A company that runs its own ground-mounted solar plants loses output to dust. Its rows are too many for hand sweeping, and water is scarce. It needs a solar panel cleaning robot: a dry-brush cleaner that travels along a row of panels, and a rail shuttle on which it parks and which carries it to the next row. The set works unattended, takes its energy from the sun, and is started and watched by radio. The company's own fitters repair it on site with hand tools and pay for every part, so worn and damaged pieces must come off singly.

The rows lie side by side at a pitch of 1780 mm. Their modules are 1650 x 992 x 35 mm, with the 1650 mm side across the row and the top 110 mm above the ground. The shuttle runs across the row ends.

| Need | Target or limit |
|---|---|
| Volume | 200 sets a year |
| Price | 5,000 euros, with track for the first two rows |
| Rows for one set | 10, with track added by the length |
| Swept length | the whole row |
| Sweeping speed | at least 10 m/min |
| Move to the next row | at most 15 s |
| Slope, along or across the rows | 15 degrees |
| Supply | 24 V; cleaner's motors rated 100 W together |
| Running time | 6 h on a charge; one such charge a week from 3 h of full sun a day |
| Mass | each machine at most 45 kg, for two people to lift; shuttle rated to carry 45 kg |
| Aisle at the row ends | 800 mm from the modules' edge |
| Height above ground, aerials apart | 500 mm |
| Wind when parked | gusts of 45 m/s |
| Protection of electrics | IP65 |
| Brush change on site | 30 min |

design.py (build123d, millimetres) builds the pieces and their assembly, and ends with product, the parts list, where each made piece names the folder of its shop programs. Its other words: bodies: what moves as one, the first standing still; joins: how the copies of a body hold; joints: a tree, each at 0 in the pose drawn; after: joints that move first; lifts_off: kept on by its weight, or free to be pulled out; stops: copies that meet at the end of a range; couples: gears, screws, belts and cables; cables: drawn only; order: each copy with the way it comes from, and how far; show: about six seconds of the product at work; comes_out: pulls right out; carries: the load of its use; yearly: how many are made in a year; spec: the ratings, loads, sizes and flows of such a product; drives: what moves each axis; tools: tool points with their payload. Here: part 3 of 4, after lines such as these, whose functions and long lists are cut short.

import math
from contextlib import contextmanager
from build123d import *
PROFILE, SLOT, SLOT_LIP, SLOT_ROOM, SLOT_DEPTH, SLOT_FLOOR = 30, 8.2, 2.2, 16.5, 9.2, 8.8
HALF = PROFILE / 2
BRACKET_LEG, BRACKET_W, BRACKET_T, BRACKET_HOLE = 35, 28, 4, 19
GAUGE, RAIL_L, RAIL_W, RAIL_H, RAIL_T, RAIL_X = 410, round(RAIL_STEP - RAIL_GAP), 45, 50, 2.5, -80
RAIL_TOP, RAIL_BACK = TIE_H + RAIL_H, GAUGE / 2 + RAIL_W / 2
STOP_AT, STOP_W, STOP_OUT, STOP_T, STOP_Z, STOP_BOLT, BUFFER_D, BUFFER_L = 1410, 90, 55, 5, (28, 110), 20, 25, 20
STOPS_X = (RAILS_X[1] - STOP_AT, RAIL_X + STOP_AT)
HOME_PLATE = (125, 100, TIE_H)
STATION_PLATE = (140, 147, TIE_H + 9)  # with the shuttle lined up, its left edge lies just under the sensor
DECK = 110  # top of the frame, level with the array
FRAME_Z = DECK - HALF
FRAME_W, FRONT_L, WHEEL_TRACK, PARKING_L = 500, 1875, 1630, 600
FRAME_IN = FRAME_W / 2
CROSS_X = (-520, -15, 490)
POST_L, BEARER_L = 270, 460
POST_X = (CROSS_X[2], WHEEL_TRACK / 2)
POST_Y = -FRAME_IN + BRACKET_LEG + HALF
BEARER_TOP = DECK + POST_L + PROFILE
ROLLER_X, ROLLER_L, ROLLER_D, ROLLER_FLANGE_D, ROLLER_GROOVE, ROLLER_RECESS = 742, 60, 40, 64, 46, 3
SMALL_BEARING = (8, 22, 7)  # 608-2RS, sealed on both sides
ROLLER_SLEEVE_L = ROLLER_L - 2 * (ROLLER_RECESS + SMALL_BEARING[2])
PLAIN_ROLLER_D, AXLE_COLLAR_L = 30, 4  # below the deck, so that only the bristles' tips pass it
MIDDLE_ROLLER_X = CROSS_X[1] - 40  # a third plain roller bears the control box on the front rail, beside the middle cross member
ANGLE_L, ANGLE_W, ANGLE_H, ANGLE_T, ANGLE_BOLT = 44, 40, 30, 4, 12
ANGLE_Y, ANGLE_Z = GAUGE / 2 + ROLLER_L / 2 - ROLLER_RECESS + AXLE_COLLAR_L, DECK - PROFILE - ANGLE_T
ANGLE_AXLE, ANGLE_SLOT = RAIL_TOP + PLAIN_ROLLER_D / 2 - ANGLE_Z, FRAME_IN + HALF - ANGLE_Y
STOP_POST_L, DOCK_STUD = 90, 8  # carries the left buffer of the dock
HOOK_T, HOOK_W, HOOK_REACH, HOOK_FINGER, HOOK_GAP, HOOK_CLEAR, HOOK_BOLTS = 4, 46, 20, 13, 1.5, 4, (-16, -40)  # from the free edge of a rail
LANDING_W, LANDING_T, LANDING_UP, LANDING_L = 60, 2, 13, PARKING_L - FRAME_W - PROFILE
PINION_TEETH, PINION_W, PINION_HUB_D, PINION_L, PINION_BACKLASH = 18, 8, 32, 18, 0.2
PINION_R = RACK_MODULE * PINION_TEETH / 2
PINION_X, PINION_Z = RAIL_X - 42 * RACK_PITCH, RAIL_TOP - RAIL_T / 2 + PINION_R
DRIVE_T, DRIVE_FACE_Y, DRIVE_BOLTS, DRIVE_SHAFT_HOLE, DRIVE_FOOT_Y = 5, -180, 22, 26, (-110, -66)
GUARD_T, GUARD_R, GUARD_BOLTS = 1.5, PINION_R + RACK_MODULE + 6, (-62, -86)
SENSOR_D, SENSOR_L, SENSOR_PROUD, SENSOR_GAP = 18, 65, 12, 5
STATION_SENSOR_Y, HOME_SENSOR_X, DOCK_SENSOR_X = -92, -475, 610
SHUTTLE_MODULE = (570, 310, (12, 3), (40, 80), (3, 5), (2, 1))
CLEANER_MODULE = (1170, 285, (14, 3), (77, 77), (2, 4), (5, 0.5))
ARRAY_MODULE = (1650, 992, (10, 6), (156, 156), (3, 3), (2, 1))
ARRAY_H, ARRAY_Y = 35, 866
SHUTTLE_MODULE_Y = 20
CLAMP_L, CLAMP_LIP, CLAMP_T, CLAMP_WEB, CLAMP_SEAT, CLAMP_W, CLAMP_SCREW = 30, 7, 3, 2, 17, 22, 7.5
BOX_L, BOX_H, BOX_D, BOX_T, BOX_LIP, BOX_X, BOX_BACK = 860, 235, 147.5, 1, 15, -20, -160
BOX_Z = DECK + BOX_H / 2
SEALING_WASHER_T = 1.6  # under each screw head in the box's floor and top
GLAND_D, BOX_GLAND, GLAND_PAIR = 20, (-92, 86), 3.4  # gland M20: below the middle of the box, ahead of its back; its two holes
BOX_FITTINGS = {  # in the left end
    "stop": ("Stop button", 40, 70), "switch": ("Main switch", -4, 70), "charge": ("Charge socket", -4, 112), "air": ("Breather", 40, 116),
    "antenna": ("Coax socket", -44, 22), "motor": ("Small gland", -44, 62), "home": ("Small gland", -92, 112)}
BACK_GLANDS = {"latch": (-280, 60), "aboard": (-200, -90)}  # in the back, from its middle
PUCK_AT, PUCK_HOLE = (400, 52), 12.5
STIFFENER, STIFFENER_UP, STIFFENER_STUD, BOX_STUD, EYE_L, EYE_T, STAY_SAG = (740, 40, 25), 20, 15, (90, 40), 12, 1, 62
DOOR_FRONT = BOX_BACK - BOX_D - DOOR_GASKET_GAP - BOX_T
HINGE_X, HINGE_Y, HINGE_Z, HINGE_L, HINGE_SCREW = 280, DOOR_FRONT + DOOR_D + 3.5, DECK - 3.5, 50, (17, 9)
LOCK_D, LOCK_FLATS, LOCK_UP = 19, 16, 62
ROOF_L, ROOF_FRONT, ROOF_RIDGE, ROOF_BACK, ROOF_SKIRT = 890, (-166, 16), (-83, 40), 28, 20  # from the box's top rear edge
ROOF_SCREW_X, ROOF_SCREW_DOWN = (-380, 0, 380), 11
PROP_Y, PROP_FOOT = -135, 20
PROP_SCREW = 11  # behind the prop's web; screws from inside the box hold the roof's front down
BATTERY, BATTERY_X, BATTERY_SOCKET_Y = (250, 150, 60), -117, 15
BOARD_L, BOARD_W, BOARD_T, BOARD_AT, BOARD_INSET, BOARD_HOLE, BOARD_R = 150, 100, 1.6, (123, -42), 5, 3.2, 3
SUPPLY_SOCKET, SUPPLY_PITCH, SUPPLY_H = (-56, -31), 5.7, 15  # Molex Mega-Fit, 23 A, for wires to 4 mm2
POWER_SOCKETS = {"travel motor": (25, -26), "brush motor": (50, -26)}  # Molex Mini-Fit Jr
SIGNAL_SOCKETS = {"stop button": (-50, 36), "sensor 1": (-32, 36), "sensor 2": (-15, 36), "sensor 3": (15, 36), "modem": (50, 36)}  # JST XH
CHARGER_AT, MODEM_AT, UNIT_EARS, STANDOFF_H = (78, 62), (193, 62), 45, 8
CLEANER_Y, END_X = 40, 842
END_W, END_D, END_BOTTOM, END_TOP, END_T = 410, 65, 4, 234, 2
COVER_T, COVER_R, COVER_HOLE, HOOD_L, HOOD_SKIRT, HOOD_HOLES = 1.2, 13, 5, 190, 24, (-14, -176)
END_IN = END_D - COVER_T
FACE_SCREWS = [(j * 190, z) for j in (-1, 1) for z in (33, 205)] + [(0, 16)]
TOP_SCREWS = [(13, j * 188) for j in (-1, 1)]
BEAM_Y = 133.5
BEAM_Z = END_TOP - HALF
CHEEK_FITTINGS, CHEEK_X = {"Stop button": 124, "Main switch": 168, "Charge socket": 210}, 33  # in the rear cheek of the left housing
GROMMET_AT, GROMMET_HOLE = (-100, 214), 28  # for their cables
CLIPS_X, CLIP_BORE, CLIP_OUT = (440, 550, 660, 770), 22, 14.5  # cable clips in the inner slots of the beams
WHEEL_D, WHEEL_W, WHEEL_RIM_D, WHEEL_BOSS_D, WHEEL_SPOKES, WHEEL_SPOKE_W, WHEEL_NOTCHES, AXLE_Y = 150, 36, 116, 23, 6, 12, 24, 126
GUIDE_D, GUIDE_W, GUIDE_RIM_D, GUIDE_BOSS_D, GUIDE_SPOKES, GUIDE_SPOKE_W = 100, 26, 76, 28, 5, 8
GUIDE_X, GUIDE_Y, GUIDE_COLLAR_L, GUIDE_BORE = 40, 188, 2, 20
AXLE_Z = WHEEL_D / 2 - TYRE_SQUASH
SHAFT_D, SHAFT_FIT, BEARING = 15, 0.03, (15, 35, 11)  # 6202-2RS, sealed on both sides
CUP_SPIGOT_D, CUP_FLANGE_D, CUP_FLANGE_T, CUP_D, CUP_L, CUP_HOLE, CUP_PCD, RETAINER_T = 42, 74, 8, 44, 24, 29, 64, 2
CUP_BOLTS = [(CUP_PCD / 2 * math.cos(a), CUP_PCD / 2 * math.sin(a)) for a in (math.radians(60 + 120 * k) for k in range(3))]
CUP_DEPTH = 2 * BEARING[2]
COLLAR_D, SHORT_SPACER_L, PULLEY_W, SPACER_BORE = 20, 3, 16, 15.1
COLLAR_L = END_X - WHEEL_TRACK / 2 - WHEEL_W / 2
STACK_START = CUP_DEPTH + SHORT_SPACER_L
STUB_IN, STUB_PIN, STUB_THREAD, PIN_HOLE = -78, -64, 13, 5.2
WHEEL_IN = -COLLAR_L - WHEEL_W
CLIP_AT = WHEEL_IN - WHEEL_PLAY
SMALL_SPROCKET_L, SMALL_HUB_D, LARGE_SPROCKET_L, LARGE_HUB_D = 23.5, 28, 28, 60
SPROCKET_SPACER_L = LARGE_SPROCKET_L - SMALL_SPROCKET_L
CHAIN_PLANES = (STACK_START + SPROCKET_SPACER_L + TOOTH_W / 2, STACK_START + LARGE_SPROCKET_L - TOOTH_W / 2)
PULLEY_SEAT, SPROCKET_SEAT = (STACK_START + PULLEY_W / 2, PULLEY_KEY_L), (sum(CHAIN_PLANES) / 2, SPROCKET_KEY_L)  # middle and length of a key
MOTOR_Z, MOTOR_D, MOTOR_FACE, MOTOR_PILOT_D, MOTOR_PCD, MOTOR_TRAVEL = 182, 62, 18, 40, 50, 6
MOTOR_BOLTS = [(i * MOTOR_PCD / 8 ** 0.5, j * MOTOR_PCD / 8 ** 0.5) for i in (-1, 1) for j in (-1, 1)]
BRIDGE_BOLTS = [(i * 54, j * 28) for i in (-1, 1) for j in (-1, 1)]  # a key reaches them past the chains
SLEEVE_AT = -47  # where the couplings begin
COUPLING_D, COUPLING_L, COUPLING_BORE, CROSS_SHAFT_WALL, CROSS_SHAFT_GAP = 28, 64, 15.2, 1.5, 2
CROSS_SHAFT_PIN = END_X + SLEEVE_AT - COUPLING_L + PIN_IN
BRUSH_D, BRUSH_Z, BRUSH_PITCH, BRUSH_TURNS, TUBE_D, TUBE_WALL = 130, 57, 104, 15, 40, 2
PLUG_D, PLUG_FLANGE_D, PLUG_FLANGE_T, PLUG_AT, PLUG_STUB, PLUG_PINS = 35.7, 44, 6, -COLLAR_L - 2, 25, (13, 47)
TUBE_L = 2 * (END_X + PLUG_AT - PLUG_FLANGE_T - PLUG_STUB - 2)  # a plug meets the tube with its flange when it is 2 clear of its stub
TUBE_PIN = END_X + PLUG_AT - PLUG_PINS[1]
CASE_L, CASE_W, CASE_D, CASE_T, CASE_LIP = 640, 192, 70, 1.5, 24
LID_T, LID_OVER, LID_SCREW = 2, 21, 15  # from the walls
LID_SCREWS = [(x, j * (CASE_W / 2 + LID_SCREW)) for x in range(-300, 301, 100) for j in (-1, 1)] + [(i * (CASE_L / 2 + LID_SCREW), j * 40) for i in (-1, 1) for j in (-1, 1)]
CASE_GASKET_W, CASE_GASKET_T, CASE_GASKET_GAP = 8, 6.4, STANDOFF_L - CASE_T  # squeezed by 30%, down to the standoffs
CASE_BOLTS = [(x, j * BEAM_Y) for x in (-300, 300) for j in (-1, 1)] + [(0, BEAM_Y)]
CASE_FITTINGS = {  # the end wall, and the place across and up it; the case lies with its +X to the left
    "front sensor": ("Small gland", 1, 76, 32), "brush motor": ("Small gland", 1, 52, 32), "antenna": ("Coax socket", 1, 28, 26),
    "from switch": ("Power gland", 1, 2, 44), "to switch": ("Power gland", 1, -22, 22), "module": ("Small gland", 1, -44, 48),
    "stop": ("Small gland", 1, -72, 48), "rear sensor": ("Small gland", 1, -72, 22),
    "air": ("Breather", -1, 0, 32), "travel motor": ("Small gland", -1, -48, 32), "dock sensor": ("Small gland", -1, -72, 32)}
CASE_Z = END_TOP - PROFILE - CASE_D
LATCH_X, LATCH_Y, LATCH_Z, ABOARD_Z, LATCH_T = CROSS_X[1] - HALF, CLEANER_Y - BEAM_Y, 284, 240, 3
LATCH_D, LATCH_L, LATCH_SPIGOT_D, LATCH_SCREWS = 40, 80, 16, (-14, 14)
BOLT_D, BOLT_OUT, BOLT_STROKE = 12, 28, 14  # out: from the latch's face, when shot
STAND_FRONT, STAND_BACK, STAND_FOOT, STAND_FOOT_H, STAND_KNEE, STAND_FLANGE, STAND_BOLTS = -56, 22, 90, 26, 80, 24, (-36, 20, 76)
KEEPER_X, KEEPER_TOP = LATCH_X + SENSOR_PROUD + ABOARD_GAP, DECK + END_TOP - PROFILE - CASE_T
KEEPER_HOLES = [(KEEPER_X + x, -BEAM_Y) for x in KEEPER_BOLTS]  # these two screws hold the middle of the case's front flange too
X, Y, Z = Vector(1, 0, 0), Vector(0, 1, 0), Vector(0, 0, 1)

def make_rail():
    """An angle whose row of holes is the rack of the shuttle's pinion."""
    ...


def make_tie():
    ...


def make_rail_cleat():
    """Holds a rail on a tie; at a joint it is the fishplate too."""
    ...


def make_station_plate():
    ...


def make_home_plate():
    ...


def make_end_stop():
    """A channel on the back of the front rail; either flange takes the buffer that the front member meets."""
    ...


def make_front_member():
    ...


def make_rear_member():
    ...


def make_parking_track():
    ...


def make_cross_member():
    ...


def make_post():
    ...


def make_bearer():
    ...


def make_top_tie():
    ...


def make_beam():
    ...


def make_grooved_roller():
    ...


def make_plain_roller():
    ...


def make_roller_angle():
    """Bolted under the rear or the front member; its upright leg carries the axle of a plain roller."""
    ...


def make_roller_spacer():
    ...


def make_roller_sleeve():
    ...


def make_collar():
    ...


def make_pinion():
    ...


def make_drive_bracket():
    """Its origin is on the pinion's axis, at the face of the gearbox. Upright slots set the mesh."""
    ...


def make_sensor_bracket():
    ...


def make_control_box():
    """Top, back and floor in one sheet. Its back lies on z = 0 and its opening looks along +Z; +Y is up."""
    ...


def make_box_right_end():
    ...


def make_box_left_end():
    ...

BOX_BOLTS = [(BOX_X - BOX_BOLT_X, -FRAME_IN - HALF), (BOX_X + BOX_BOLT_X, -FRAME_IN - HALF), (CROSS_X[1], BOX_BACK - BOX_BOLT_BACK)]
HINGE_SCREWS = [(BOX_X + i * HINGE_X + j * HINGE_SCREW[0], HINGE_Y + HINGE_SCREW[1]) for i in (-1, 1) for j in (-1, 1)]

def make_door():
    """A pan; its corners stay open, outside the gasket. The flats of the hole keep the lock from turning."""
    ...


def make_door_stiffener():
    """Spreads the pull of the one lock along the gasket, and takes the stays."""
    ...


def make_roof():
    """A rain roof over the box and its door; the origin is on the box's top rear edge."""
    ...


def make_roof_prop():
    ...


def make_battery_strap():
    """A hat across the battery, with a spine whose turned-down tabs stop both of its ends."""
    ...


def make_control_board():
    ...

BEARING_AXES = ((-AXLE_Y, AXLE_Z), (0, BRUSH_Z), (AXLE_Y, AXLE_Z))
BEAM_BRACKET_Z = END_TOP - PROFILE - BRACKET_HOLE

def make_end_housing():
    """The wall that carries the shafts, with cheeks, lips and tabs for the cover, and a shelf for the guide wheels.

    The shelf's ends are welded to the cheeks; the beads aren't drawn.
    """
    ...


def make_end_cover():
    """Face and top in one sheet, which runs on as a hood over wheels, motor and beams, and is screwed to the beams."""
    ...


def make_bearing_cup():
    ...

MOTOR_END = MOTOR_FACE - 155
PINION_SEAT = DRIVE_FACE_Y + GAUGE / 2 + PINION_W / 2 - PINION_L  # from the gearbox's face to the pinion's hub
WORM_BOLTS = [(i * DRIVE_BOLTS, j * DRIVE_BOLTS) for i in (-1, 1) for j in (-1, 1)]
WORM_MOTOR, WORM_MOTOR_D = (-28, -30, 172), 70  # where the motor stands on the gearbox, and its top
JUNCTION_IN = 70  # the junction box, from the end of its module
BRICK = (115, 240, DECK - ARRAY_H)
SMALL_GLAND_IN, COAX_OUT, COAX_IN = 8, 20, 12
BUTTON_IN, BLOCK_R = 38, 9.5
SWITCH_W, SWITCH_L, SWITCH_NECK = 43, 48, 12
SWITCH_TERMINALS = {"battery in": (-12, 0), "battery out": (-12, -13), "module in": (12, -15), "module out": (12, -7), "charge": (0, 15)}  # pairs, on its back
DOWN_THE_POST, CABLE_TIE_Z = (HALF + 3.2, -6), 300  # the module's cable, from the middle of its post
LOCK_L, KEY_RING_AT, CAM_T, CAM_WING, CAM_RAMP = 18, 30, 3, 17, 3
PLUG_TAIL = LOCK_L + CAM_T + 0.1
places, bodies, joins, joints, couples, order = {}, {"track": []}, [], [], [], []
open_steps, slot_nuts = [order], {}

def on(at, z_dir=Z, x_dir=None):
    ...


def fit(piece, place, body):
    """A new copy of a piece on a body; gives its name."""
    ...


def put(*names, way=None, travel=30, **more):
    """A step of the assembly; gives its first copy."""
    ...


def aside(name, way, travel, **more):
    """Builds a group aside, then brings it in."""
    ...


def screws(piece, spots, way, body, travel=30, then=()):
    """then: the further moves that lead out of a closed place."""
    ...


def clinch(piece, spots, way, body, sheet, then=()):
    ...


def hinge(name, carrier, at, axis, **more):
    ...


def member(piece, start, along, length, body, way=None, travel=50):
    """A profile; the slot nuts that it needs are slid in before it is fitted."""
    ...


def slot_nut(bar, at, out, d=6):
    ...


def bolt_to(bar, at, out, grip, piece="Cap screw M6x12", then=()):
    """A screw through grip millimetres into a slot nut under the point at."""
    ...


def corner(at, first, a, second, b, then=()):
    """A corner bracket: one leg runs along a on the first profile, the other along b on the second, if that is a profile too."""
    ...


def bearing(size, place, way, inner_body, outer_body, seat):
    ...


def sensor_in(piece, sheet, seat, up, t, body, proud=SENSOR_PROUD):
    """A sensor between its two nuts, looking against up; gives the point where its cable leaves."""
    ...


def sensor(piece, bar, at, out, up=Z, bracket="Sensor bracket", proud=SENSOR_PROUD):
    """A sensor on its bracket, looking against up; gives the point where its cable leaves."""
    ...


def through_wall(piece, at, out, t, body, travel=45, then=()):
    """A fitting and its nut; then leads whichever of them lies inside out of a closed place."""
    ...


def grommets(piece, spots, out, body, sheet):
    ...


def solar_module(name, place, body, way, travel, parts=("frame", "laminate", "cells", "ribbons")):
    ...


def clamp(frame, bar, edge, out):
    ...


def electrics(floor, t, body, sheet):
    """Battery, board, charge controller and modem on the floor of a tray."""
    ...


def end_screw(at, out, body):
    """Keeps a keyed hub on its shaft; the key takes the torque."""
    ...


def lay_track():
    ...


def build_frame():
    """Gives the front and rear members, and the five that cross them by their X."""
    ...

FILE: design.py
def add_roller(name, piece, centre, inward, rail):
    """A roller with its two bearings and the sleeve between them."""
    at = lambda d: on(centre + inward * d, inward, X)
    wheel = put(fit(piece, at(0), name))
    bearing(608, at(-ROLLER_SLEEVE_L / 2 - SMALL_BEARING[2]), -inward, "shuttle", name, wheel)
    put(fit("Roller sleeve", at(-ROLLER_SLEEVE_L / 2), "shuttle"), way=inward, travel=ROLLER_L)
    bearing(608, at(ROLLER_SLEEVE_L / 2), inward, "shuttle", name, wheel)
    hinge(name, "shuttle", centre, Y)
    couples.append({"follows": name, "drive": "shuttle", "between": [wheel, rail], "friction": True})


def add_front_roller(name, bar, x):
    face, centre = Vector(x, -FRAME_IN, FRAME_Z), Vector(x, -GAUGE / 2, FRAME_Z)
    with aside(name, Y, 30):
        add_roller(name, "Grooved roller", centre, Y, "Rail-1")
        put(fit("Roller spacer", on(face, Y, X), "shuttle"), way=-Y)
    slot_nut(bar, face, Y, 8)
    screws("Cap screw M8x80", [centre + Y * (ROLLER_L / 2 - ROLLER_RECESS)], Y, "shuttle", 85)


def add_plain_roller(name, bar, x, out, rail):
    """On an angle under the long member that lies toward out."""
    level, stack = Vector(x, 0, ANGLE_Z), ROLLER_L / 2 - ROLLER_RECESS
    centre = level + out * (GAUGE / 2) + Z * ANGLE_AXLE
    with aside(name, -Z, 40):
        add_roller(name, "Plain roller", centre, -out, rail)
        for way in (out, -out):
            screws("Collar", [centre + way * stack], way, "shuttle")
        put(fit("Roller angle", on(level + out * ANGLE_Y, Z, out.cross(Z)), "shuttle"), way=out)
        screws("Cap screw M8x80", [centre + out * (stack + AXLE_COLLAR_L + ANGLE_T)], out, "shuttle", 85)
        screws("Lock nut M8", [centre - out * (stack + AXLE_COLLAR_L)], -out, "shuttle")
    for i in (-1, 1):
        bolt_to(bar, Vector(x + i * ANGLE_BOLT, 0, DECK - PROFILE) + out * (FRAME_IN + HALF), -Z, ANGLE_T)


def add_shuttle_drive(bar, front):
    face = Vector(PINION_X, DRIVE_FACE_Y, PINION_Z)
    at = lambda d: on(face - Y * d, -Y, -Z)
    with aside("shuttle drive", Z, 100):
        put(fit("Worm gearmotor case", on(face, -Y, X), "shuttle"), fit("Worm gearmotor output", at(0), "pinion"))
        put(fit("Drive bracket", Pos(face), "shuttle"), way=-Y)
        screws("Cap screw M6x12", [face + Vector(x, -DRIVE_T, z) for x, z in WORM_BOLTS], -Y, "shuttle")
        put(fit("Pulley key", at(PINION_SEAT + PINION_L / 2), "pinion"), way=-Z, travel=6)
        put(fit("Pinion", at(PINION_SEAT), "pinion"), way=-Y)
        end_screw(face - Y * (PINION_SEAT + PINION_L), -Y, "pinion")
    for y in DRIVE_FOOT_Y:
        bolt_to(bar, (CROSS_X[0] - HALF, y, FRAME_Z), -X, DRIVE_T)
    slot = Vector(PINION_X, -FRAME_IN, FRAME_Z)
    put(fit("Pinion guard", Pos(slot), "shuttle"), way=Z, travel=80)
    for x in GUARD_BOLTS:
        bolt_to(front, slot + X * x, Y, GUARD_T, "Cap screw M6x10")
    hinge("pinion", "shuttle", face, Y)
    # Pinion and rollers run on over the joint, onto the next length; their couples name the first length only
    couples.append({"follows": "pinion", "drive": "shuttle", "ratio": math.degrees(1 / PINION_R), "between": ["Pinion-1", "Rail-1"]})


def add_gantry(across):
    """Two posts with cantilevered bearers, under which the cleaner parks, and the shuttle's module."""
    top, front = DECK + POST_L, POST_Y - HALF
    posts, bearers = [], []
    for x in POST_X:
        posts.append(member("Post", (x, POST_Y, DECK), Z, POST_L, "shuttle", Z))
        corner((x, front, DECK), across[x], -Y, posts[-1], Z)
        screws("Button screw M8x20", [(x, POST_Y, top + SLOT_LIP)], Z, "shuttle")  # the bearer's slot slides over its head
        bearers.append(member("Bearer", (x, front, top + HALF), Y, BEARER_L, "shuttle", Y))
        corner((x, POST_Y + HALF, top), bearers[-1], Y, posts[-1], -Z)
    tie = member("Top tie", (POST_X[0] + HALF, POST_Y, top + HALF), X, POST_X[1] - POST_X[0], "shuttle", Z)
    middle = sum(POST_X) / 2
    for post, x, inward in zip(posts, POST_X, (X, -X)):
        corner(Vector(x, POST_Y, top) + inward * HALF, tie, inward, post, -Z, (inward * 40, Y * -100))
    frame = solar_module("Shuttle module", on((middle, SHUTTLE_MODULE_Y, BEARER_TOP), Z, Y), "shuttle", Z, 30)
    for bearer, out in zip(bearers, (-X, X)):
        for y in (front + CLAMP_L / 2, front + BEARER_L - CLAMP_L / 2 - 5):
            clamp(frame, bearer, Vector(middle, y, BEARER_TOP) + out * (SHUTTLE_MODULE[1] / 2), out)
    joins.append([put(fit("Cable tie", Pos(POST_X[0], POST_Y, CABLE_TIE_Z), "shuttle"), in_place="tied"), posts[0], "tie"])
    return posts[1]


def add_dock(rear, across, right_post):
    """A buffer for each front wheel of the cleaner, so that it stops square, and the plate that its row-end sensors find."""
    x = -WHEEL_TRACK / 2
    left_post = member("Stop post", (x, POST_Y, DECK), Z, STOP_POST_L, "shuttle", Z)
    corner((x, POST_Y - HALF, DECK), across[x], -Y, left_post, Z)
    for post, i in ((left_post, 1), (right_post, -1)):
        bolt_to(post, (i * x, POST_Y + HALF, DECK + AXLE_Z), Y, 0, "Dock buffer")
    slot = Vector(CROSS_X[0], FRAME_IN + PROFILE, FRAME_Z)
    put(fit("Landing plate", Pos(slot), "shuttle"), way=Y)
    for i in (-1, 1):
        bolt_to(rear, slot + X * (i * HALF), Y, LANDING_T, "Cap screw M6x10")


LATCH_FACE = Vector(LATCH_X - LATCH_T, LATCH_Y, LATCH_Z)


def add_latch(bar):
    """The latch, which its spring shoots and its coil draws, and the aboard sensor; gives the point where the sensor's cable leaves."""
    slot = Vector(LATCH_X, LATCH_Y, FRAME_Z)
    stand = put(fit("Latch stand", Pos(slot), "shuttle"), way=-X)
    for y in STAND_BOLTS:
        bolt_to(bar, slot + Y * y, -X, LATCH_T, "Cap screw M6x10")
    put(fit("Latch case", on(LATCH_FACE, X, Y), "shuttle"), fit("Latch bolt", on(LATCH_FACE, X, Y), "latch"), way=-X, travel=40)
    screws("Button screw M5x12", [LATCH_FACE + Vector(LATCH_T, y, 0) for y in LATCH_SCREWS], X, "shuttle")
    return sensor_in("Inductive sensor", stand, Vector(LATCH_X, LATCH_Y, ABOARD_Z), -X, LATCH_T, "shuttle")


def add_rail_hooks(across):
    """They go on once the shuttle stands on its rails."""
    for x, out in ((CROSS_X[0], X), (CROSS_X[2], -X)):
        for way in (-Y, Y):
            edge = Vector(x, 0, FRAME_Z) + out * HALF + way * (RAIL_BACK - RAIL_W)
            put(fit("Rail hook", on(edge + out * (HOOK_T / 2), way.cross(Z), way), "shuttle"), way=out, travel=10)
            for u in HOOK_BOLTS:
                bolt_to(across[x], edge + way * u, out, HOOK_T)


BOX_FLOOR = Plane((BOX_X, BOX_BACK, BOX_Z), X, -Y)
LOCK_AT = Vector(BOX_X, DOOR_FRONT, BOX_Z + LOCK_UP)
ROOF_SLOPE = Vector(0, -ROOF_RIDGE[0], ROOF_BACK - ROOF_RIDGE[1]).normalized()
WHIP_AT = Vector(BOX_X - ROOF_L / 2 + 22, BOX_BACK, DECK + BOX_H + ROOF_BACK) - ROOF_SLOPE * 22 + X.cross(ROOF_SLOPE) * BOX_T


def stay_ends(side):
    """Where a stay's eyes lie on the box and on the door."""
    box = BOX_FLOOR.from_local_coords((side * (BOX_L / 2 - BOX_T), *BOX_STUD))
    return box, Vector(BOX_X + side * STIFFENER[0] / 2, DOOR_FRONT + BOX_T + STIFFENER_STUD, BOX_Z + STIFFENER_UP)


def stay_eye(at, out, body, sheet):
    """An eye under a lock nut, on a flush stud."""
    joins.append([put(fit("Stud M4x10", on(at - out * BOX_T, out), body), way=-out, travel=15), sheet, "press"])
    put(fit("Stay eye", on(at, out, -Z), body), way=out, travel=15)
    screws("Lock nut M4", [at + out * EYE_T], out, body, 15)

def add_control_box(front, across):
    at, top = lambda *p: BOX_FLOOR.from_local_coords(p), Vector(BOX_X, BOX_BACK, DECK + BOX_H)
    with aside("control box", Z, 30):
        box = put(fit("Control box", BOX_FLOOR.location, "shuttle"))
        ends = {i: put(fit(piece, BOX_FLOOR.location, "shuttle"), way=X * i) for piece, i in (("Box left end", -1), ("Box right end", 1))}
        joins.extend([end, box, "weld"] for end in ends.values())
        clinch("Blind nut M4", [top + Vector(x, -BOX_T, -ROOF_SCREW_DOWN) for x in ROOF_SCREW_X], -Y, "shuttle", box)
        clinch("Blind nut M3", [(x, y, DECK + BOX_T) for x, y in HINGE_SCREWS], Z, "shuttle", box, [Y * -100])
        for i, end in ends.items():
            stay_eye(stay_ends(i)[0], X * -i, "shuttle", end)
    for bar, (x, y) in zip((front, front, across[CROSS_X[1]]), BOX_BOLTS):
        screws("Sealing washer", [(x, y, DECK + BOX_T)], Z, "shuttle")
        bolt_to(bar, (x, y, DECK), Z, BOX_T + SEALING_WASHER_T, "Cap screw M6x10")
    grommets("Box plug", [(x, y, top.Z) for x, y in BOX_BOLTS], Z, "shuttle", box)
    for spot in BACK_GLANDS.values():
        through_wall("Small gland", at(*spot, 0), Y, BOX_T, "shuttle", BOX_D)
    electrics(BOX_FLOOR, BOX_T, "shuttle", box)
    through_wall("Gland", at(BOX_L / 2, *BOX_GLAND), X, BOX_T, "shuttle", 35, (Z * 20, Y * -120))
    for piece, *spot in BOX_FITTINGS.values():
        through_wall(piece, at(-BOX_L / 2, *spot), -X, BOX_T, "shuttle", then=[Y * -140])
    through_wall("Puck antenna", at(PUCK_AT[0], BOX_H / 2, PUCK_AT[1]), Z, BOX_T, "shuttle", 15)
    feet = [top + Vector(x, PROP_Y + PROP_SCREW, 0) for x in ROOF_SCREW_X]
    with aside("roof", Z, 60):
        roof = put(fit("Roof", Pos(top), "shuttle"))
        prop = put(fit("Roof prop", Pos(top + Y * PROP_Y), "shuttle"), way=-Z)
        joins.append([prop, roof, "weld"])  # TIG stitches along its front, 15 long at a pitch of 105
        clinch("Clinch nut M6", [foot + Z * BOX_T for foot in feet], Z, "shuttle", prop)
    screws("Pan screw M4x6", [top + Vector(x, BOX_T, -ROOF_SCREW_DOWN) for x in ROOF_SCREW_X], Y, "shuttle")
    screws("Sealing washer", [foot - Z * BOX_T for foot in feet], -Z, "shuttle", then=[Y * -100])
    screws("Button screw M6x8", [foot - Z * (BOX_T + SEALING_WASHER_T) for foot in feet], -Z, "shuttle", then=[Y * -100])
    joins.append([put(fit("Whip antenna", on(WHIP_AT, X.cross(ROOF_SLOPE)), "shuttle"), way=Z), "Roof-1", "magnet"])
    with aside("door", -Y, 40):  # it is hung open and unlocked, and its stays are fitted then; here it goes on shut
        door = put(fit("Door", on((BOX_X, DOOR_FRONT, BOX_Z), Y, -X), "door"))
        for i in (-1, 1):
            pin = Pos(BOX_X + i * HINGE_X, HINGE_Y, HINGE_Z)
            joins.append([put(fit("Hinge door leaf", pin, "door"), fit("Hinge fixed leaf", pin, "shuttle"), way=-Z), door, "weld"])  # spot welds
        stiffener = put(fit("Door stiffener", on((BOX_X, DOOR_FRONT + BOX_T, BOX_Z + STIFFENER_UP), Y, -X), "door"), way=Y)
        joins.append([stiffener, door, "weld"])  # spot welds
        for i in (-1, 1):
            stay_eye(stay_ends(i)[1], X * i, "door", stiffener)
        joins.append([put(fit("Door gasket", on((BOX_X, DOOR_FRONT + BOX_T, BOX_Z), Y, -X), "door"), way=Y), door, "glue"])
        put(fit("Lock barrel", on(LOCK_AT, -Y, X), "door"), fit("Lock plug", on(LOCK_AT, -Y, X), "lock"), way=-Y)
        screws("Lock nut", [LOCK_AT + Y * BOX_T], Y, "door")
        put(fit("Lock cam", on(LOCK_AT, -Y, X), "lock"), way=Y)
        screws("Cam screw", [LOCK_AT + Y * (PLUG_TAIL + 0.1)], Y, "lock")
        hole = LOCK_AT - Y * KEY_RING_AT
        spare = put(fit("Spare key", on(hole - Z * 22, -Y, X), "lock"), way=-Y)
        key_ring = put(fit("Key ring", on(hole - Z * 9.2, Y, X), "lock"), in_place="opened")
        joins.extend([key_ring, key, "linked"] for key in ("Lock plug-1", spare))
    screws("Pan screw M3x6", [(x, y, DECK - 1.5) for x, y in HINGE_SCREWS], -Z, "shuttle", 12)
    hinge("door", "shuttle", (BOX_X, HINGE_Y, HINGE_Z), X, range=[0, 90], after={"lock": 90}, holds_by=["Lock cam-1", box])
    hinge("lock", "door", LOCK_AT, Y, range=[0, 90], holds_by=["Lock plug-1", "Lock barrel-1"])


STACK_LENGTHS = {"Small pulley": PULLEY_W, "Long spacer": PULLEY_W, "Small sprocket": SMALL_SPROCKET_L, "Large sprocket": LARGE_SPROCKET_L, "Sprocket spacer": SPROCKET_SPACER_L}
STACK_KEYS = {"Small pulley": ("Pulley key", PULLEY_SEAT[0]), "Small sprocket": ("Sprocket key", SPROCKET_SEAT[0]), "Large sprocket": ("Sprocket key", SPROCKET_SEAT[0])}


def pulley_stack(at, out, body, pieces):
    """Spacers and a keyed pulley or sprocket, clamped by the end screw; gives the keyed copy. A large sprocket that follows its spacer has its hub outward."""
    start, keyed = STACK_START, None
    for piece in pieces:
        end = start + STACK_LENGTHS[piece]
        place = on(at + out * end, -out, Z) if piece == "Large sprocket" and start > STACK_START else on(at + out * start, out, Z)
        name = fit(piece, place, body)
        if piece in STACK_KEYS:
            (key, middle), keyed = STACK_KEYS[piece], name
            put(fit(key, on(at + out * middle, out, Z), body), way=Z, travel=6)
        put(name, way=out, travel=40)
        start = end
    end_screw(at + out * start, out, body)
    return keyed


def tyred(kind, place, body):
    """A hub and its tyre, which is cured onto it in the mould; the order slips it on instead."""
    hub = put(fit(f"{kind} hub", place, body))
    tread = put(fit(f"{kind} tyre", place, body), way=place.z_axis.direction, travel=WHEEL_W)
    joins.append([tread, hub, "overmould"])
    return hub, tread


def add_shaft(at, out, body, stack, wheel):
    """A stub shaft in its two bearings; gives its pulley and its tyre."""
    seat = lambda d: on(at + out * d, out, Z)
    cup = put(fit("Bearing cup", seat(0), "cleaner"), path=[tuple(out * 5), tuple(Z * 12), tuple(out * 65)])  # over the lip of the shelf
    rings = [bearing(6202, seat(d), -out, body, "cleaner", cup) for d in (BEARING[2], 0)]
    put(fit("Bearing retainer", seat(0), "cleaner"), way=-out)
    screws("Button screw M5x12", [at - out * RETAINER_T + Z * up + Y * side for up, side in CUP_BOLTS], -out, "cleaner")
    shaft = put(fit("Wheel shaft" if wheel else "Brush shaft", seat(0), body), way=-out, travel=65)
    joins.extend([inner, shaft, "press"] for inner in rings)
    put(fit("Short spacer", seat(CUP_DEPTH), body), way=out, travel=40)
    pulley = pulley_stack(at, out, body, stack)
    if not wheel:
        return pulley, None
    put(fit("Wheel key", seat(WHEEL_IN + WHEEL_W / 2), body), way=Z, travel=6)
    with aside(f"wheel on {shaft.lower()}", -out, 75):
        _, tread = tyred("Wheel", on(at - out * COLLAR_L, -out, Z), body)
    put(fit("E-clip", seat(CLIP_AT - 1.3), body), way=-Z, travel=20)
    return pulley, tread


def add_belt(piece, plane, out, follower, driver):
    """follower and driver: the body, its pulley and a point on its axis. The belt's own origin is at the driver."""
    belt = put(fit(piece, on(driver[2] + out * plane, out, follower[2] - driver[2]), "cleaner"), in_place="wound")
    return {"follows": follower[0], "drive": driver[0], "between": [follower[1], driver[1]], "belt": belt}


def reverse(couple):
    return couple | {"follows": couple["drive"], "drive": couple["follows"], "between": couple["between"][::-1]}


def add_guide_wheel(name, at, out):
    foot = at + Z * (END_BOTTOM - GUIDE_COLLAR_L - GUIDE_W)
    seat = lambda d: on(foot + Z * d) * Rot(0, 0, -40)
    with aside(name, -Z, 30):
        hub, _ = tyred("Guide", seat(0), name)
        bearing(608, seat(0), -Z, "cleaner", name, hub)
        put(fit("Guide sleeve", seat(SMALL_BEARING[2]), "cleaner"), way=Z)
        bearing(608, seat(GUIDE_W - SMALL_BEARING[2]), Z, "cleaner", name, hub)
        put(fit("Guide collar", seat(GUIDE_W), "cleaner"), way=Z)
    screws("Cap screw M8x40", [foot], -Z, "cleaner", 45)
    screws("Lock nut M8", [at + Z * (END_BOTTOM + END_T)], Z, "cleaner", 15)
    hinge(name, "cleaner", foot, Z)


def end_plane(out):
    return Plane(Vector(0, CLEANER_Y, DECK) + out * END_X, out, Z)


def build_end(side, out, motor):
    """An end box without its cover. The right one drives the wheels, the left one the brush."""
    at = lambda x, y, z: Vector(0, CLEANER_Y + y, DECK + z) + out * (END_X + x)
    right, front_wheel = out == X, f"{side} front wheel"
    front, brush, rear, drive = *(at(0, *axis) for axis in BEARING_AXES), at(0, 0, MOTOR_Z)
    belted, idle = ("Small pulley", "Long spacer"), ("Long spacer", "Long spacer")
    outer, double = ("Large sprocket", "Sprocket spacer"), ("Sprocket spacer", "Small sprocket", "Sprocket spacer")
    with aside(f"{side} end", out, 100):
        housing = put(fit("End housing" if right else "Switch housing", end_plane(out).location, "cleaner"))
        clinch("Clinch nut M4", [at(END_IN - END_T, *p) for p in FACE_SCREWS], -out, "cleaner", housing)
        clinch("Clinch nut M4", [at(*p, END_TOP - END_T) for p in TOP_SCREWS], -Z, "cleaner", housing)
        clinch("Clinch nut M5", [at(0, y, MOTOR_Z + z) for y, z in BRIDGE_BOLTS], -out, "cleaner", housing)
        clinch("Clinch nut M6", [at(END_T, j * BEAM_Y, BEAM_BRACKET_Z) for j in (-1, 1)], out, "cleaner", housing)
        for j, end in ((-1, "front"), (1, "rear")):
            add_guide_wheel(f"{side} {end} guide", at(GUIDE_X, j * GUIDE_Y, 0), out)
        if not right:
            grommets("Grommet", [end_plane(out).from_local_coords((0, *GROMMET_AT))], -out, "cleaner", housing)
            for piece, z in CHEEK_FITTINGS.items():
                through_wall(piece, at(CHEEK_X, END_W / 2, z), Y, END_T, "cleaner", 60, [out * END_D])
        front_pulley, front_tyre = add_shaft(front, out, front_wheel, outer[::-1] if right else outer, True)
        rear_pulley, rear_tyre = add_shaft(rear, out, "rear axle", outer, True)
        brush_pulley, _ = add_shaft(brush, out, "brush", idle if right else belted, False)
        body = motor.lower()
        with aside(body, out, 170):
            put(fit(f"{motor} case", on(drive, out, Z), "cleaner"), fit(f"{motor} output", on(drive, out, Z), body))
            put(fit("Motor bridge", on(drive, out, Z), "cleaner"), way=out, travel=60)
            screws("Button screw M5x12", [at(MOTOR_FACE + END_T, y, MOTOR_Z + z) for y, z in MOTOR_BOLTS], out, "cleaner", 45)
        screws("Button screw M5x8", [at(2 * END_T, y, MOTOR_Z + z) for y, z in BRIDGE_BOLTS], out, "cleaner")
        joins.append([screws("Motor seal", [drive], -out, "cleaner", -MOTOR_END + 5)[0], f"{motor} case-1", "press"])
        motor_pulley = pulley_stack(drive, out, body, double if right else belted)
        if right:  # the motors drive the wheels and the brush, but couples are listed from the driven axis back to its motor
            couples.append({"follows": "rear axle", "drive": "cleaner", "between": [rear_tyre, "Parking track-2"], "friction": True})
            couples.append(reverse(add_belt("Drive chain", CHAIN_PLANES[1], out, ("rear axle", rear_pulley, rear), (body, motor_pulley, drive))))
            couples.append(add_belt("Drive chain", CHAIN_PLANES[0], out, (front_wheel, front_pulley, front), (body, motor_pulley, drive)))
        else:
            couples.append(reverse(add_belt("Brush belt", STACK_START, out, ("brush", brush_pulley, brush), (body, motor_pulley, drive))))
            couples.append(add_belt("Wheel chain", CHAIN_PLANES[1], out, (front_wheel, front_pulley, front), ("rear axle", rear_pulley, rear)))
    hinge(front_wheel, "cleaner", front, X)
    hinge(body, "cleaner", drive, X)


def cross_bolts(piece, spots, d, body, nut_travel=15, then=()):
    screws(piece, [at - Z * (d / 2) for at in spots], -Z, body, 55)
    screws("Lock nut M5", [at + Z * (d / 2) for at in spots], Z, body, nut_travel, then)


CASE_FLOOR = Plane((0, CLEANER_Y, DECK + CASE_Z), -X, Z)
STUB_ANTENNA_AT = Vector(-END_X, CLEANER_Y - 168, DECK + 190)


def add_end_cover(out, beams):
    point = lambda *p: end_plane(out).from_local_coords(p)
    put(fit("End cover", end_plane(out).location, "cleaner"), way=Z, travel=END_TOP)
    screws("Pan screw M4x8", [point(END_D, *p) for p in FACE_SCREWS], out, "cleaner")
    screws("Pan screw M4x8", [point(*p, END_TOP + COVER_T) for p in TOP_SCREWS], Z, "cleaner")
    for j, beam in beams.items():
        bolt_to(beam, point(HOOD_HOLES[1], 0, BEAM_Z) + Y * (j * (BEAM_Y + HALF)), Y * j, COVER_T, "Button screw M6x8")


def build_cleaner():
    """Gives the points where the cables of its front, rear and dock sensors leave."""
    at = lambda x, y, z: Vector(x, CLEANER_Y + y, DECK + z)
    underside = END_TOP - PROFILE
    case = put(fit("Case", CASE_FLOOR.location, "cleaner"))
    posts = [fit("Standoff M4", Pos(at(x, y, underside - CASE_T)), "cleaner") for x, y in LID_SCREWS]
    put(*posts, way=-Z, travel=12)
    joins.extend([post, case, "press"] for post in posts)
    electrics(CASE_FLOOR, CASE_T, "cleaner", case)
    for piece, i, *spot in CASE_FITTINGS.values():
        through_wall(piece, CASE_FLOOR.from_local_coords((i * CASE_L / 2, *spot)), CASE_FLOOR.x_dir * i, CASE_T, "cleaner", 15)
    joins.append([put(fit("Case gasket", Pos(at(0, 0, underside)), "cleaner"), way=Z), case, "glue"])
    beams = {j: member("Beam", at(-END_X, j * BEAM_Y, BEAM_Z), X, 2 * END_X, "cleaner", Z) for j in (-1, 1)}
    for j, xs in ((-1, [-x for x in CLIPS_X]), (1, [*(-x for x in CLIPS_X), *CLIPS_X[:3]])):
        for x in xs:
            slot_nuts[beams[j]][0].append(clip := fit("Cable clip", on(at(x, j * (BEAM_Y - HALF), BEAM_Z), Y * -j, X), "cleaner"))
            joins.append([clip, beams[j], "clamp"])
    screws("Washer M6", [at(x, y, underside - CASE_T) for x, y in CASE_BOLTS], -Z, "cleaner")
    for x, y in CASE_BOLTS:
        bolt_to(beams[y / BEAM_Y], at(x, y, underside), -Z, CASE_T + 1.6, "Cap screw M6x10")
    put(fit("Latch keeper", Pos(KEEPER_X, LATCH_Y, KEEPER_TOP), "cleaner"), way=-Z)
    for x, y in KEEPER_HOLES:
        bolt_to(beams[-1], at(x, y, underside), -Z, CASE_T + LATCH_T)
    for j, beam in beams.items():
        for out in (X, -X):
            corner(at(0, j * BEAM_Y, underside) + out * END_X, beam, -out, None, -Z)
    brush, axle = at(0, 0, BRUSH_Z), at(0, AXLE_Y, AXLE_Z)
    for side, out, motor in (("right", X, "Travel motor"), ("left", -X, "Brush motor")):
        build_end(side, out, motor)
        screws("Button screw M8x20", [at(0, j * BEAM_Y, BEAM_Z) + out * (END_X + END_T) for j in beams], out, "cleaner")
        for j in beams:
            screws("Cap screw M6x12", [at(0, j * BEAM_Y, BEAM_BRACKET_Z) + out * (END_X - BRACKET_T)], -out, "cleaner", 45, [Y * (j * 100)])
        if out == X:
            with aside("brush", -X, 50):
                tube = put(fit("Brush tube", on(brush, X, Z), "brush"))
                strips = [fit("Brush strip", on(brush, X, start), "brush") for start in (Y, -Y)]
                put(*strips, way=X, travel=TUBE_L)
                joins.extend([strip, tube, "glue"] for strip in strips)
                for way in (X, -X):
                    put(fit("Brush plug", on(brush + way * (END_X + PLUG_AT), -way, Z), "brush"), way=way, travel=COUPLING_L)
            with aside("cross shaft", -X, 50):
                put(fit("Cross shaft", on(axle, X, Z), "rear axle"))
                for way in (X, -X):
                    put(fit("Coupling", on(axle + way * (END_X + SLEEVE_AT), -way, Z), "rear axle"), way=way, travel=COUPLING_L)
    cross_bolts("Cap screw M5x50", [brush + X * (i * TUBE_PIN) for i in (-1, 1)], TUBE_D, "brush")
    for out in (-X, X):
        cross_bolts("Cap screw M5x45", [brush + out * (END_X + PLUG_AT - PLUG_PINS[0])], PLUG_D, "brush", 52, (out * -45, Y * -250))
    cross_bolts("Cap screw M5x35", [axle + X * (i * x) for i in (-1, 1) for x in (END_X + STUB_PIN, CROSS_SHAFT_PIN)], COUPLING_D, "rear axle")
    hinge("brush", "cleaner", brush, X)
    hinge("rear axle", "cleaner", axle, X)
    put(fit("Case lid", Pos(at(0, 0, underside + CASE_GASKET_GAP)), "cleaner"), way=Z, travel=40)
    screws("Pan screw M4x8", [at(x, y, underside + CASE_GASKET_GAP + LID_T) for x, y in LID_SCREWS], Z, "cleaner")
    frame = solar_module("Cleaner module", on(at(0, 0, END_TOP), Z, X), "cleaner", Z, 30)
    for j, beam in beams.items():
        for out in (-X, X):
            clamp(frame, beam, at(0, j * BEAM_Y, END_TOP) + out * (CLEANER_MODULE[0] / 2), out)
    for out in (X, -X):
        add_end_cover(out, beams)
    joins.append([put(fit("Stub antenna", on(STUB_ANTENNA_AT, X), "cleaner"), way=X), "Switch housing-1", "magnet"])
    # The two row-end sensors run over the shuttle's left cross member and landing plate, so they see a gap of only 20 if it is there, and the drop if it isn't.
    # The dock sensor sees the drop over the shuttle's open frame, and its rear member when the cleaner is home. On the row it watches the right side.
    return [sensor("Optical sensor", beams[j], at(x, j * (BEAM_Y + HALF), BEAM_Z), Y * j, bracket="Sensor arm") for x, j in ((CROSS_X[0], -1), (CROSS_X[0], 1), (DOCK_SENSOR_X, 1))]


lay_track()
with aside("shuttle", Z, 60):
    front_member, rear_member, crossing = build_frame()
    for end, x in (("left", -ROLLER_X), ("right", ROLLER_X)):
        add_front_roller(f"{end} front roller", front_member, x)
        add_plain_roller(f"{end} rear roller", rear_member, x, Y, "Rail-2")
    add_plain_roller("middle roller", front_member, MIDDLE_ROLLER_X, -Y, "Rail-1")
    add_shuttle_drive(crossing[CROSS_X[0]], front_member)
    station_lead = sensor("Inductive sensor", crossing[CROSS_X[2]], (CROSS_X[2] + HALF, STATION_SENSOR_Y, FRAME_Z), X)
    home_lead = sensor("Inductive sensor", front_member, (HOME_SENSOR_X, -FRAME_IN - PROFILE, FRAME_Z), -Y, proud=SENSOR_PROUD + STATION_PLATE[2] - HOME_PLATE[2])
    aboard_lead = add_latch(crossing[CROSS_X[1]])
    add_control_box(front_member, crossing)
    add_dock(rear_member, crossing, add_gantry(crossing))
add_rail_hooks(crossing)
with aside("cleaner", Y, PARKING_L, aside={"Latch bolt-1": (-BOLT_STROKE, 0, 0)}):
    edge_leads = build_cleaner()
bricks = [fit("Brick", Pos(i * (ARRAY_MODULE[0] - BRICK[0]) / 2, ARRAY_Y + j * 300, 0), "track") for i in (-1, 1) for j in (-1, 1)]
put(*bricks, way=Z, travel=100)
array_frame = solar_module("Array module", Pos(0, ARRAY_Y, BRICK[2]), "track", Z, 30, ("frame", "laminate", "cells"))
joins.extend([array_frame, brick, "rests"] for brick in bricks)

SHUTTLE_RANGE = [x + inward * (STOP_W / 2 + BUFFER_L + FRONT_L / 2) for x, inward in zip(STOPS_X, (1, -1))]
# The cleaner counts on 53 from where its sensor sees the drop. The row's last 144 are swept only where the plant's racking runs on past the last module.
CLEANER_RANGE = [POST_Y + HALF + BUFFER_L - (CLEANER_Y - AXLE_Y - WHEEL_D / 2), 1150]
DRIVE_SPAN = math.hypot(AXLE_Y, MOTOR_Z - AXLE_Z)


# ---------------------------------------------------------------- cables
def cable(d, finish, body, *corners):
    """A cable in straight runs, bent round each corner at 3.5 diameters."""
    points = [Vector(corner) for corner in corners]
    ways = [(b - a).normalized() for a, b in zip(points, points[1:])]
    through = [(points[0], ways[0])]
    for p, a, b in zip(points[1:], ways, ways[1:]):
        lead = 3.5 * d * math.tan(math.radians(a.get_angle(b)) / 2)
        through += [(p - a * lead, a), (p + b * lead, b)] * (lead > 0.1)
    return {"d": d, "finish": finish, "through": [[body, tuple(p), tuple(way)] for p, way in (*through, (points[-1], ways[-1]))]}


POWER_D, POWER_WIRE_D, MOTOR_CABLE_D, MODULE_CABLE_D, SIGNAL_D, COAX_D = 8.5, 3.5, 6.5, 6, 5, 2.8
BLACK, RED, GREY, CREAM = "black rubber", "red plastic", "grey plastic", "#d8cfb2 plastic"
BOARD_TOP, TERMINAL_TOP, TERMINAL_Y = STANDOFF_H + BOARD_T, STANDOFF_H + 14, CHARGER_AT[1] - 21
TERMINALS = {
    **{name: (BOARD_AT[0] + x, BOARD_AT[1] + y, BOARD_TOP + 12) for name, (x, y) in POWER_SOCKETS.items()},
    **{name: (BOARD_AT[0] + x, BOARD_AT[1] + y, BOARD_TOP + 6) for name, (x, y) in SIGNAL_SOCKETS.items()},
    **{name: (CHARGER_AT[0] + x, TERMINAL_Y, TERMINAL_TOP) for name, x in (("load", -16), ("battery", 0), ("module", 16))},
    **{name: (MODEM_AT[0] + x, TERMINAL_Y, TERMINAL_TOP) for name, x in (("serial", -14), ("antenna 1", 6), ("antenna 2", 18))},
}
# Where the five cables of the cleaner's controls lie in the clips and the grommet, from the middle of the bore
HARNESS = {"battery in": (-0.5, -6), "battery out": (-6, 1), "module in": (-0.5, 7.5), "module out": (3, 2), "stop": (7, -2.5)}


def in_tray(floor, *points):
    return [floor.from_local_coords(p) for p in points]


def plugged(name, level):
    """The last two corners of a cable that comes down onto a terminal."""
    return (*TERMINALS[name][:2], level), TERMINALS[name]


def battery_socket(t):
    return Vector(BATTERY_X + BATTERY[0] / 2 + 6, BATTERY_SOCKET_Y, t + BATTERY[2] / 2)


def at_switch(copy, name, run):
    """The last two corners of a cable that runs onto the back of a main switch."""
    return [(places["Main switch"][copy] * Pos(*SWITCH_TERMINALS[name], -SWITCH_L - back)).position for back in (run, 0)]


def tray_cables(floor, body):
    """The wiring that is alike in the control box and the case."""
    x, y = (a + b for a, b in zip(BOARD_AT, SUPPLY_SOCKET))

    def supply_wire(finish, side):
        start, end, level = (TERMINALS["load"][0] + 4 * side, TERMINAL_Y), (x, y + side * SUPPLY_PITCH / 2), 50 - 3 * side
        return cable(POWER_WIRE_D, finish, body, *in_tray(floor, (*start, TERMINAL_TOP), (*start, level), (start[0], -10, level), (*end, level), (*end, BOARD_TOP + SUPPLY_H)))

    return [supply_wire(RED, 1), supply_wire(BLACK, -1), cable(SIGNAL_D, GREY, body, *in_tray(floor, *plugged("serial", 42)[::-1], *plugged("modem", 42)))]


def through_gland(floor, side, length, at, outside, inside):
    """Two corners on the axis of a gland: so far outside its wall, and so far inside."""
    return in_tray(floor, (side * (length / 2 + outside), *at), (side * (length / 2 - inside), *at))


def shuttle_cables():
    box = lambda *points: in_tray(BOX_FLOOR, *points)
    pair = lambda j, outside, inside: through_gland(BOX_FLOOR, 1, BOX_L, (BOX_GLAND[0] + j * GLAND_PAIR, BOX_GLAND[1]), outside, inside)
    left = lambda name, outside, inside: through_gland(BOX_FLOOR, -1, BOX_L, BOX_FITTINGS[name][1:], outside, inside)
    back = lambda name, outside, inside: box((*BACK_GLANDS[name], -outside), (*BACK_GLANDS[name], inside))
    switch = lambda name, run=24: at_switch(0, name, run)
    junction = Vector(sum(POST_X) / 2, SHUTTLE_MODULE_Y - SHUTTLE_MODULE[0] / 2 + JUNCTION_IN + 25, BEARER_TOP + 11)
    post = Vector(POST_X[0] + DOWN_THE_POST[0], POST_Y + DOWN_THE_POST[1], 0)
    motor = Vector(PINION_X + WORM_MOTOR[0] + WORM_MOTOR_D / 2 - 2, DRIVE_FACE_Y - WORM_MOTOR[1], PINION_Z + WORM_MOTOR[2] - 13)
    whip, socket = WHIP_AT - X * 15 + Z * 3, battery_socket(BOX_T)
    beside_box, latch_lead = BOX_X - ROOF_L / 2 - 8, LATCH_FACE - X * LATCH_L
    return [
        cable(MODULE_CABLE_D, CREAM, "shuttle", junction, junction + Y * 32, (560, -142, 388), post + Z * 320, post + Z * 230, (510, -236, 185),
              *pair(1, 62, 60), *box((250, 30, 118), (-290, 14, 118)), *switch("module in", 36)),
        cable(MODULE_CABLE_D, CREAM, "shuttle", *box(*plugged("module", 92)[::-1], (-290, 26, 92)), *switch("module out", 40)),
        cable(SIGNAL_D, GREY, "shuttle", station_lead, station_lead + Z * 24, (513, -170, 122), (514, -240, 132), *pair(-1, 48, 120), *box((230, -30, 76), *plugged("sensor 3", 76))),
        cable(MOTOR_CABLE_D, BLACK, "shuttle", motor, motor + X * 32, *left("motor", 100, 40), *box((-300, -60, 80), *plugged("travel motor", 80))),
        cable(SIGNAL_D, GREY, "shuttle", home_lead, home_lead + Z * 26, (-518, -308, 132), *left("home", 66, 300), *box(*plugged("sensor 2", 112))),
        cable(SIGNAL_D, GREY, "shuttle", aboard_lead, aboard_lead - X * 24, *back("aboard", 44, 62), *box((35, -92, 62), *plugged("sensor 1", 62))),
        cable(MOTOR_CABLE_D, BLACK, "shuttle", latch_lead, latch_lead - X * 30, *back("latch", 48, 104), *box((-100, -50, 94), *plugged("brush motor", 94))),
        cable(COAX_D, BLACK, "shuttle", whip, (beside_box, whip.Y, whip.Z), (beside_box, whip.Y, 240), *left("antenna", 36, -COAX_OUT)),
        cable(COAX_D, BLACK, "shuttle", *left("antenna", -COAX_IN, 60), *box((-290, -30, 104), (130, 20, 104), *plugged("antenna 1", 104))),
        cable(COAX_D, BLACK, "shuttle", *box((PUCK_AT[0], BOX_H / 2 - 12, PUCK_AT[1]), (PUCK_AT[0], TERMINAL_Y, PUCK_AT[1]), *plugged("antenna 2", PUCK_AT[1]))),
        cable(SIGNAL_D, GREY, "shuttle", *left("stop", -BUTTON_IN, 440), *box(*plugged("stop button", BOX_FITTINGS["stop"][2]))),
        cable(POWER_D, BLACK, "shuttle", *box(socket, socket + X * 30, (socket.X + 30, -20, 82), (-290, -20, 76)), *switch("battery in")),
        cable(POWER_D, BLACK, "shuttle", *box(*plugged("battery", 80)[::-1], (-200, 6, 82), (-290, -12, 90)), *switch("battery out")),
        cable(MODULE_CABLE_D, BLACK, "shuttle", *left("charge", -BUTTON_IN, BOX_T + SWITCH_L + 24), *switch("charge")),
        *tray_cables(BOX_FLOOR, "shuttle"),
    ]


def door_stay(side):
    """Wire rope, 320 between the eyes: it hangs in a loop in the shut box and is taut when the door lies level."""
    box, door = (p + X * (way * side * EYE_T / 2) - Z * EYE_L for p, way in zip(stay_ends(side), (-1, 1)))
    low = DECK + STAY_SAG
    rope = cable(1.5, "stainless steel", "shuttle", box, (box.X, box.Y, low), (door.X, door.Y + 8, low), door + Vector(0, 0, -15), door)
    for point in rope["through"][-4:]:
        point[0] = "door"
    return rope

def cleaner_cables():
    """The long runs lie in clips on the beams, well to the side of the brush and above it."""
    at, case = lambda x, y, z: Vector(x, CLEANER_Y + y, DECK + z), lambda *points: in_tray(CASE_FLOOR, *points)
    gland = lambda name, outside, inside: through_gland(CASE_FLOOR, CASE_FITTINGS[name][1], CASE_L, CASE_FITTINGS[name][2:], outside, inside)
    motor = lambda side: [at(side * (END_X + MOTOR_END - back), 0, MOTOR_Z) for back in (0, 30)]
    clipped = lambda x, j, dy, dz: [at(u, j * (BEAM_Y - HALF - CLIP_OUT) + dy, BEAM_Z + dz) for u in (x, math.copysign(CLIPS_X[0] - 25, x))]
    under_beam = lambda lead, way: (lead, lead + Z * 19, lead + Vector(way * 36, math.copysign(100, CLEANER_Y - lead.Y), 19))
    block = lambda piece, run: [at(-END_X - CHEEK_X, END_W / 2 - BUTTON_IN - back, CHEEK_FITTINGS[piece]) for back in (0, run)]
    switch = lambda name, run=20: at_switch(1, name, run)[::-1]
    junction, stub, socket = at(JUNCTION_IN - CLEANER_MODULE[0] / 2, 30, END_TOP + 11), STUB_ANTENNA_AT + Vector(3, -15, 0), battery_socket(CASE_T)

    def harness(name, start, end):
        """From its corners in the left end box through the grommet, and along the rear beam as far as end."""
        dy, dz = HARNESS[name]
        y, z = dy - GROMMET_AT[0], dz + GROMMET_AT[1]
        in_clips = clipped(-CLIPS_X[-1] - 12, 1, dy, dz)[0]
        return [*start, at(start[-1].X, y, z), at(16 - END_X, y, z), in_clips, (end, in_clips.Y, in_clips.Z)]

    return [
        cable(MODULE_CABLE_D, BLACK, "cleaner", *harness("module in", switch("module in"), junction.X), junction + Y * 20, junction),
        cable(MODULE_CABLE_D, BLACK, "cleaner", *harness("module out", switch("module out"), -372), *gland("module", 44, 24), *case((262, -30, 66), (205, 20, 59), *plugged("module", 58))),
        cable(MOTOR_CABLE_D, BLACK, "cleaner", *motor(1), *clipped(CLIPS_X[2] + 30, 1, 0, 0), *gland("travel motor", 45, 22),
              *case((-262, -86, 44), (110, -86, 44), *plugged("travel motor", 48))),
        cable(MOTOR_CABLE_D, BLACK, "cleaner", *motor(-1), *clipped(-CLIPS_X[2] - 30, -1, 2, -5), *gland("brush motor", 45, 22), *case((262, 20, 56), *plugged("brush motor", 56))),
        cable(SIGNAL_D, GREY, "cleaner", *under_beam(edge_leads[0], 1), *gland("front sensor", 60, 20), *case((262, 72, 66), *plugged("sensor 2", 66))),
        cable(SIGNAL_D, GREY, "cleaner", *under_beam(edge_leads[1], 1), *gland("rear sensor", 60, 20), *case((262, -72, 66), *plugged("sensor 3", 66))),
        cable(SIGNAL_D, GREY, "cleaner", *under_beam(edge_leads[2], -1), *gland("dock sensor", 90, 20),
              *case((-262, -86, 24), (18, -86, 30), (52, -55, 38), *plugged("sensor 1", 38))),
        cable(COAX_D, BLACK, "cleaner", stub, stub - Y * 12, stub + Vector(2, -26, -30), stub + Vector(2, -20, -54), stub + Vector(2, 12, -54), stub + Vector(2, 26, -28),
              stub + Vector(14, 64, -22), *clipped(-CLIPS_X[-1] - 22, -1, 0, 4), *gland("antenna", 40, -COAX_OUT)),
        cable(COAX_D, BLACK, "cleaner", *gland("antenna", -COAX_IN, 45), *case((250, 28, 40), *plugged("antenna 1", 40))),
        cable(SIGNAL_D, GREY, "cleaner", *harness("stop", [*block("Stop button", 14), at(-END_X - 20, 124, 140)], -366), *gland("stop", 42, 20),
              *case((262, -48, 44), (180, -38, 44), (120, -30, 60), *plugged("stop button", 60))),
        cable(POWER_D, BLACK, "cleaner", *harness("battery in", switch("battery in"), -404), *gland("to switch", 60, 20), *case((240, socket.Y, socket.Z), socket)),
        cable(POWER_D, BLACK, "cleaner", *harness("battery out", switch("battery out"), -404), *gland("from switch", 60, 20), *case((228, 6, 44), (185, 8, 52), (125, 8, 56), *plugged("battery", 56))),
        cable(MODULE_CABLE_D, BLACK, "cleaner", *block("Charge socket", 34), *switch("charge", 22)[::-1]),
        *tray_cables(CASE_FLOOR, "cleaner"),
    ]


# Each machine has its own supply, and no cable joins the two.
#   Module rail   18 V 1.1 A on the shuttle, 21 V 2.1 A on the cleaner: solar module to poles 3 and 4 of the main switch to charge controller, 2 x 0.75 mm2, 6 across
#   Battery rail  25.6 V, 20 A by its protection: battery to poles 1 and 2 of the main switch to charge controller, 2 x 2.5 mm2, 8.5 across;
#                 its load output to the board's J1 by two single wires of 2.5 mm2, fuse F1 15 A. Switched off, controller and board have no source;
#                 the battery's poles close first and open last, so the controller never has its module alone.
#                 The charge socket, for a 29.2 V 3 A mains charger, hangs on the battery's side of the main switch, 2 x 0.75 mm2
#   Motor rail    25.6 V, 11 A at peak: relay K1, 16 A; its coil runs through the stop button on J7, so the button cuts the drives
#   Aux rail      25.6 V 0.5 A behind fuse F2 and diode D7: relay coil; logic rail 5 V 1 A from converter U2; Q3 switches the sensors, Q5 the modem
# Parked, the sensors are off and the modem wakes for one minute in ten: 0.5 W, 12 Wh a day, against 45 Wh from the shuttle's module in three hours of sun.
# The gantry shades the last two cells of each string of the cleaner's module. Diodes bypass them, and the other 36 give 38 W, 85 Wh in those hours.
# Sweeping, the cleaner draws 60 W on average, so its 384 Wh last 6 hours; its motors are rated 100 W together.
# The travel motor's driver lifts its brake, which falls in when the motor rail is cut.
# Each motor has its driver and Hall sensors built in; one cable, 2 x 1 + 4 x 0.14 mm2, brings supply, speed, direction and brake, and takes the pulses back.
# Leads pass their glands with their contacts crimped on, and are then clicked into their plugs.
#   Shuttle: worm motor J2, 8.5 A at peak; aboard sensor J4, home sensor J5, station sensor J6; modem J8, whip and puck antennas by coax;
#            latch J3, 1 A while the cleaner leaves, on a cable like a motor's: the speed line draws the bolt, and the pulse line tells that it is shot.
#            The shuttle moves only with the keeper seen and the bolt shot; without power the bolt stays shot.
#            The whip, on top of the roof, carries 4G, the remote control and the link to the cleaner. The puck under the roof only reaches a fitter's phone
#            beside the box, through the open end. There is no GPS: the station plates and the motor's pulses tell the row.
#   Cleaner: travel motor J2, 4.5 A at peak; brush motor J3, 6.5 A at peak; dock sensor J4, front and rear row-end sensors J5 and J6; modem J8, stub antenna by coax
cables = [*shuttle_cables(), *cleaner_cables(), door_stay(-1), door_stay(1)]


def copies(name, piece):
    return [place * piece for place in places[name]]


if __name__ == "__main__":
    assembly = Compound(children=[
        *copies("Rail", make_rail()),  # Rail
        *copies("Tie", make_tie()),  # Tie
        *copies("Rail cleat", make_rail_cleat()),  # Rail cleat
        *copies("Station plate", make_station_plate()),  # Station plate
        *copies("Home plate", make_home_plate()),  # Home plate
        *copies("End stop", make_end_stop()),  # End stop
        *copies("Front member", make_front_member()),  # Front member
        *copies("Rear member", make_rear_member()),  # Rear member
        *copies("Parking track", make_parking_track()),  # Parking track
        *copies("Cross member", make_cross_member()),  # Cross member
        *copies("Post", make_post()),  # Post
        *copies("Bearer", make_bearer()),  # Bearer
        *copies("Top tie", make_top_tie()),  # Top tie
        *copies("Beam", make_beam()),  # Beam
        *copies("Grooved roller", make_grooved_roller()),  # Grooved roller
        *copies("Plain roller", make_plain_roller()),  # Plain roller
        *copies("Roller spacer", make_roller_spacer()),  # Roller spacer
        *copies("Roller sleeve", make_roller_sleeve()),  # Roller sleeve
        *copies("Roller angle", make_roller_angle()),  # Roller angle
        *copies("Collar", make_collar()),  # Collar
        *copies("Pinion", make_pinion()),  # Pinion
        *copies("Drive bracket", make_drive_bracket()),  # Drive bracket
        *copies("Sensor bracket", make_sensor_bracket()),  # Sensor bracket
        *copies("Control box", make_control_box()),  # Control box
        *copies("Box left end", make_box_left_end()),  # Box left end
        *copies("Box right end", make_box_right_end()),  # Box right end
        *copies("Door", make_door()),  # Door
        *copies("Door stiffener", make_door_stiffener()),  # Door stiffener
        *copies("Roof", make_roof()),  # Roof
        *copies("Roof prop", make_roof_prop()),  # Roof prop
        *copies("Battery strap", make_battery_strap()),  # Battery strap
        *copies("Control board", make_control_board()),  # Control board
        *copies("End housing", make_end_housing()),  # End housing
        *copies("End cover", make_end_cover()),  # End cover
        *copies("Bearing cup", make_bearing_cup()),  # Bearing cup
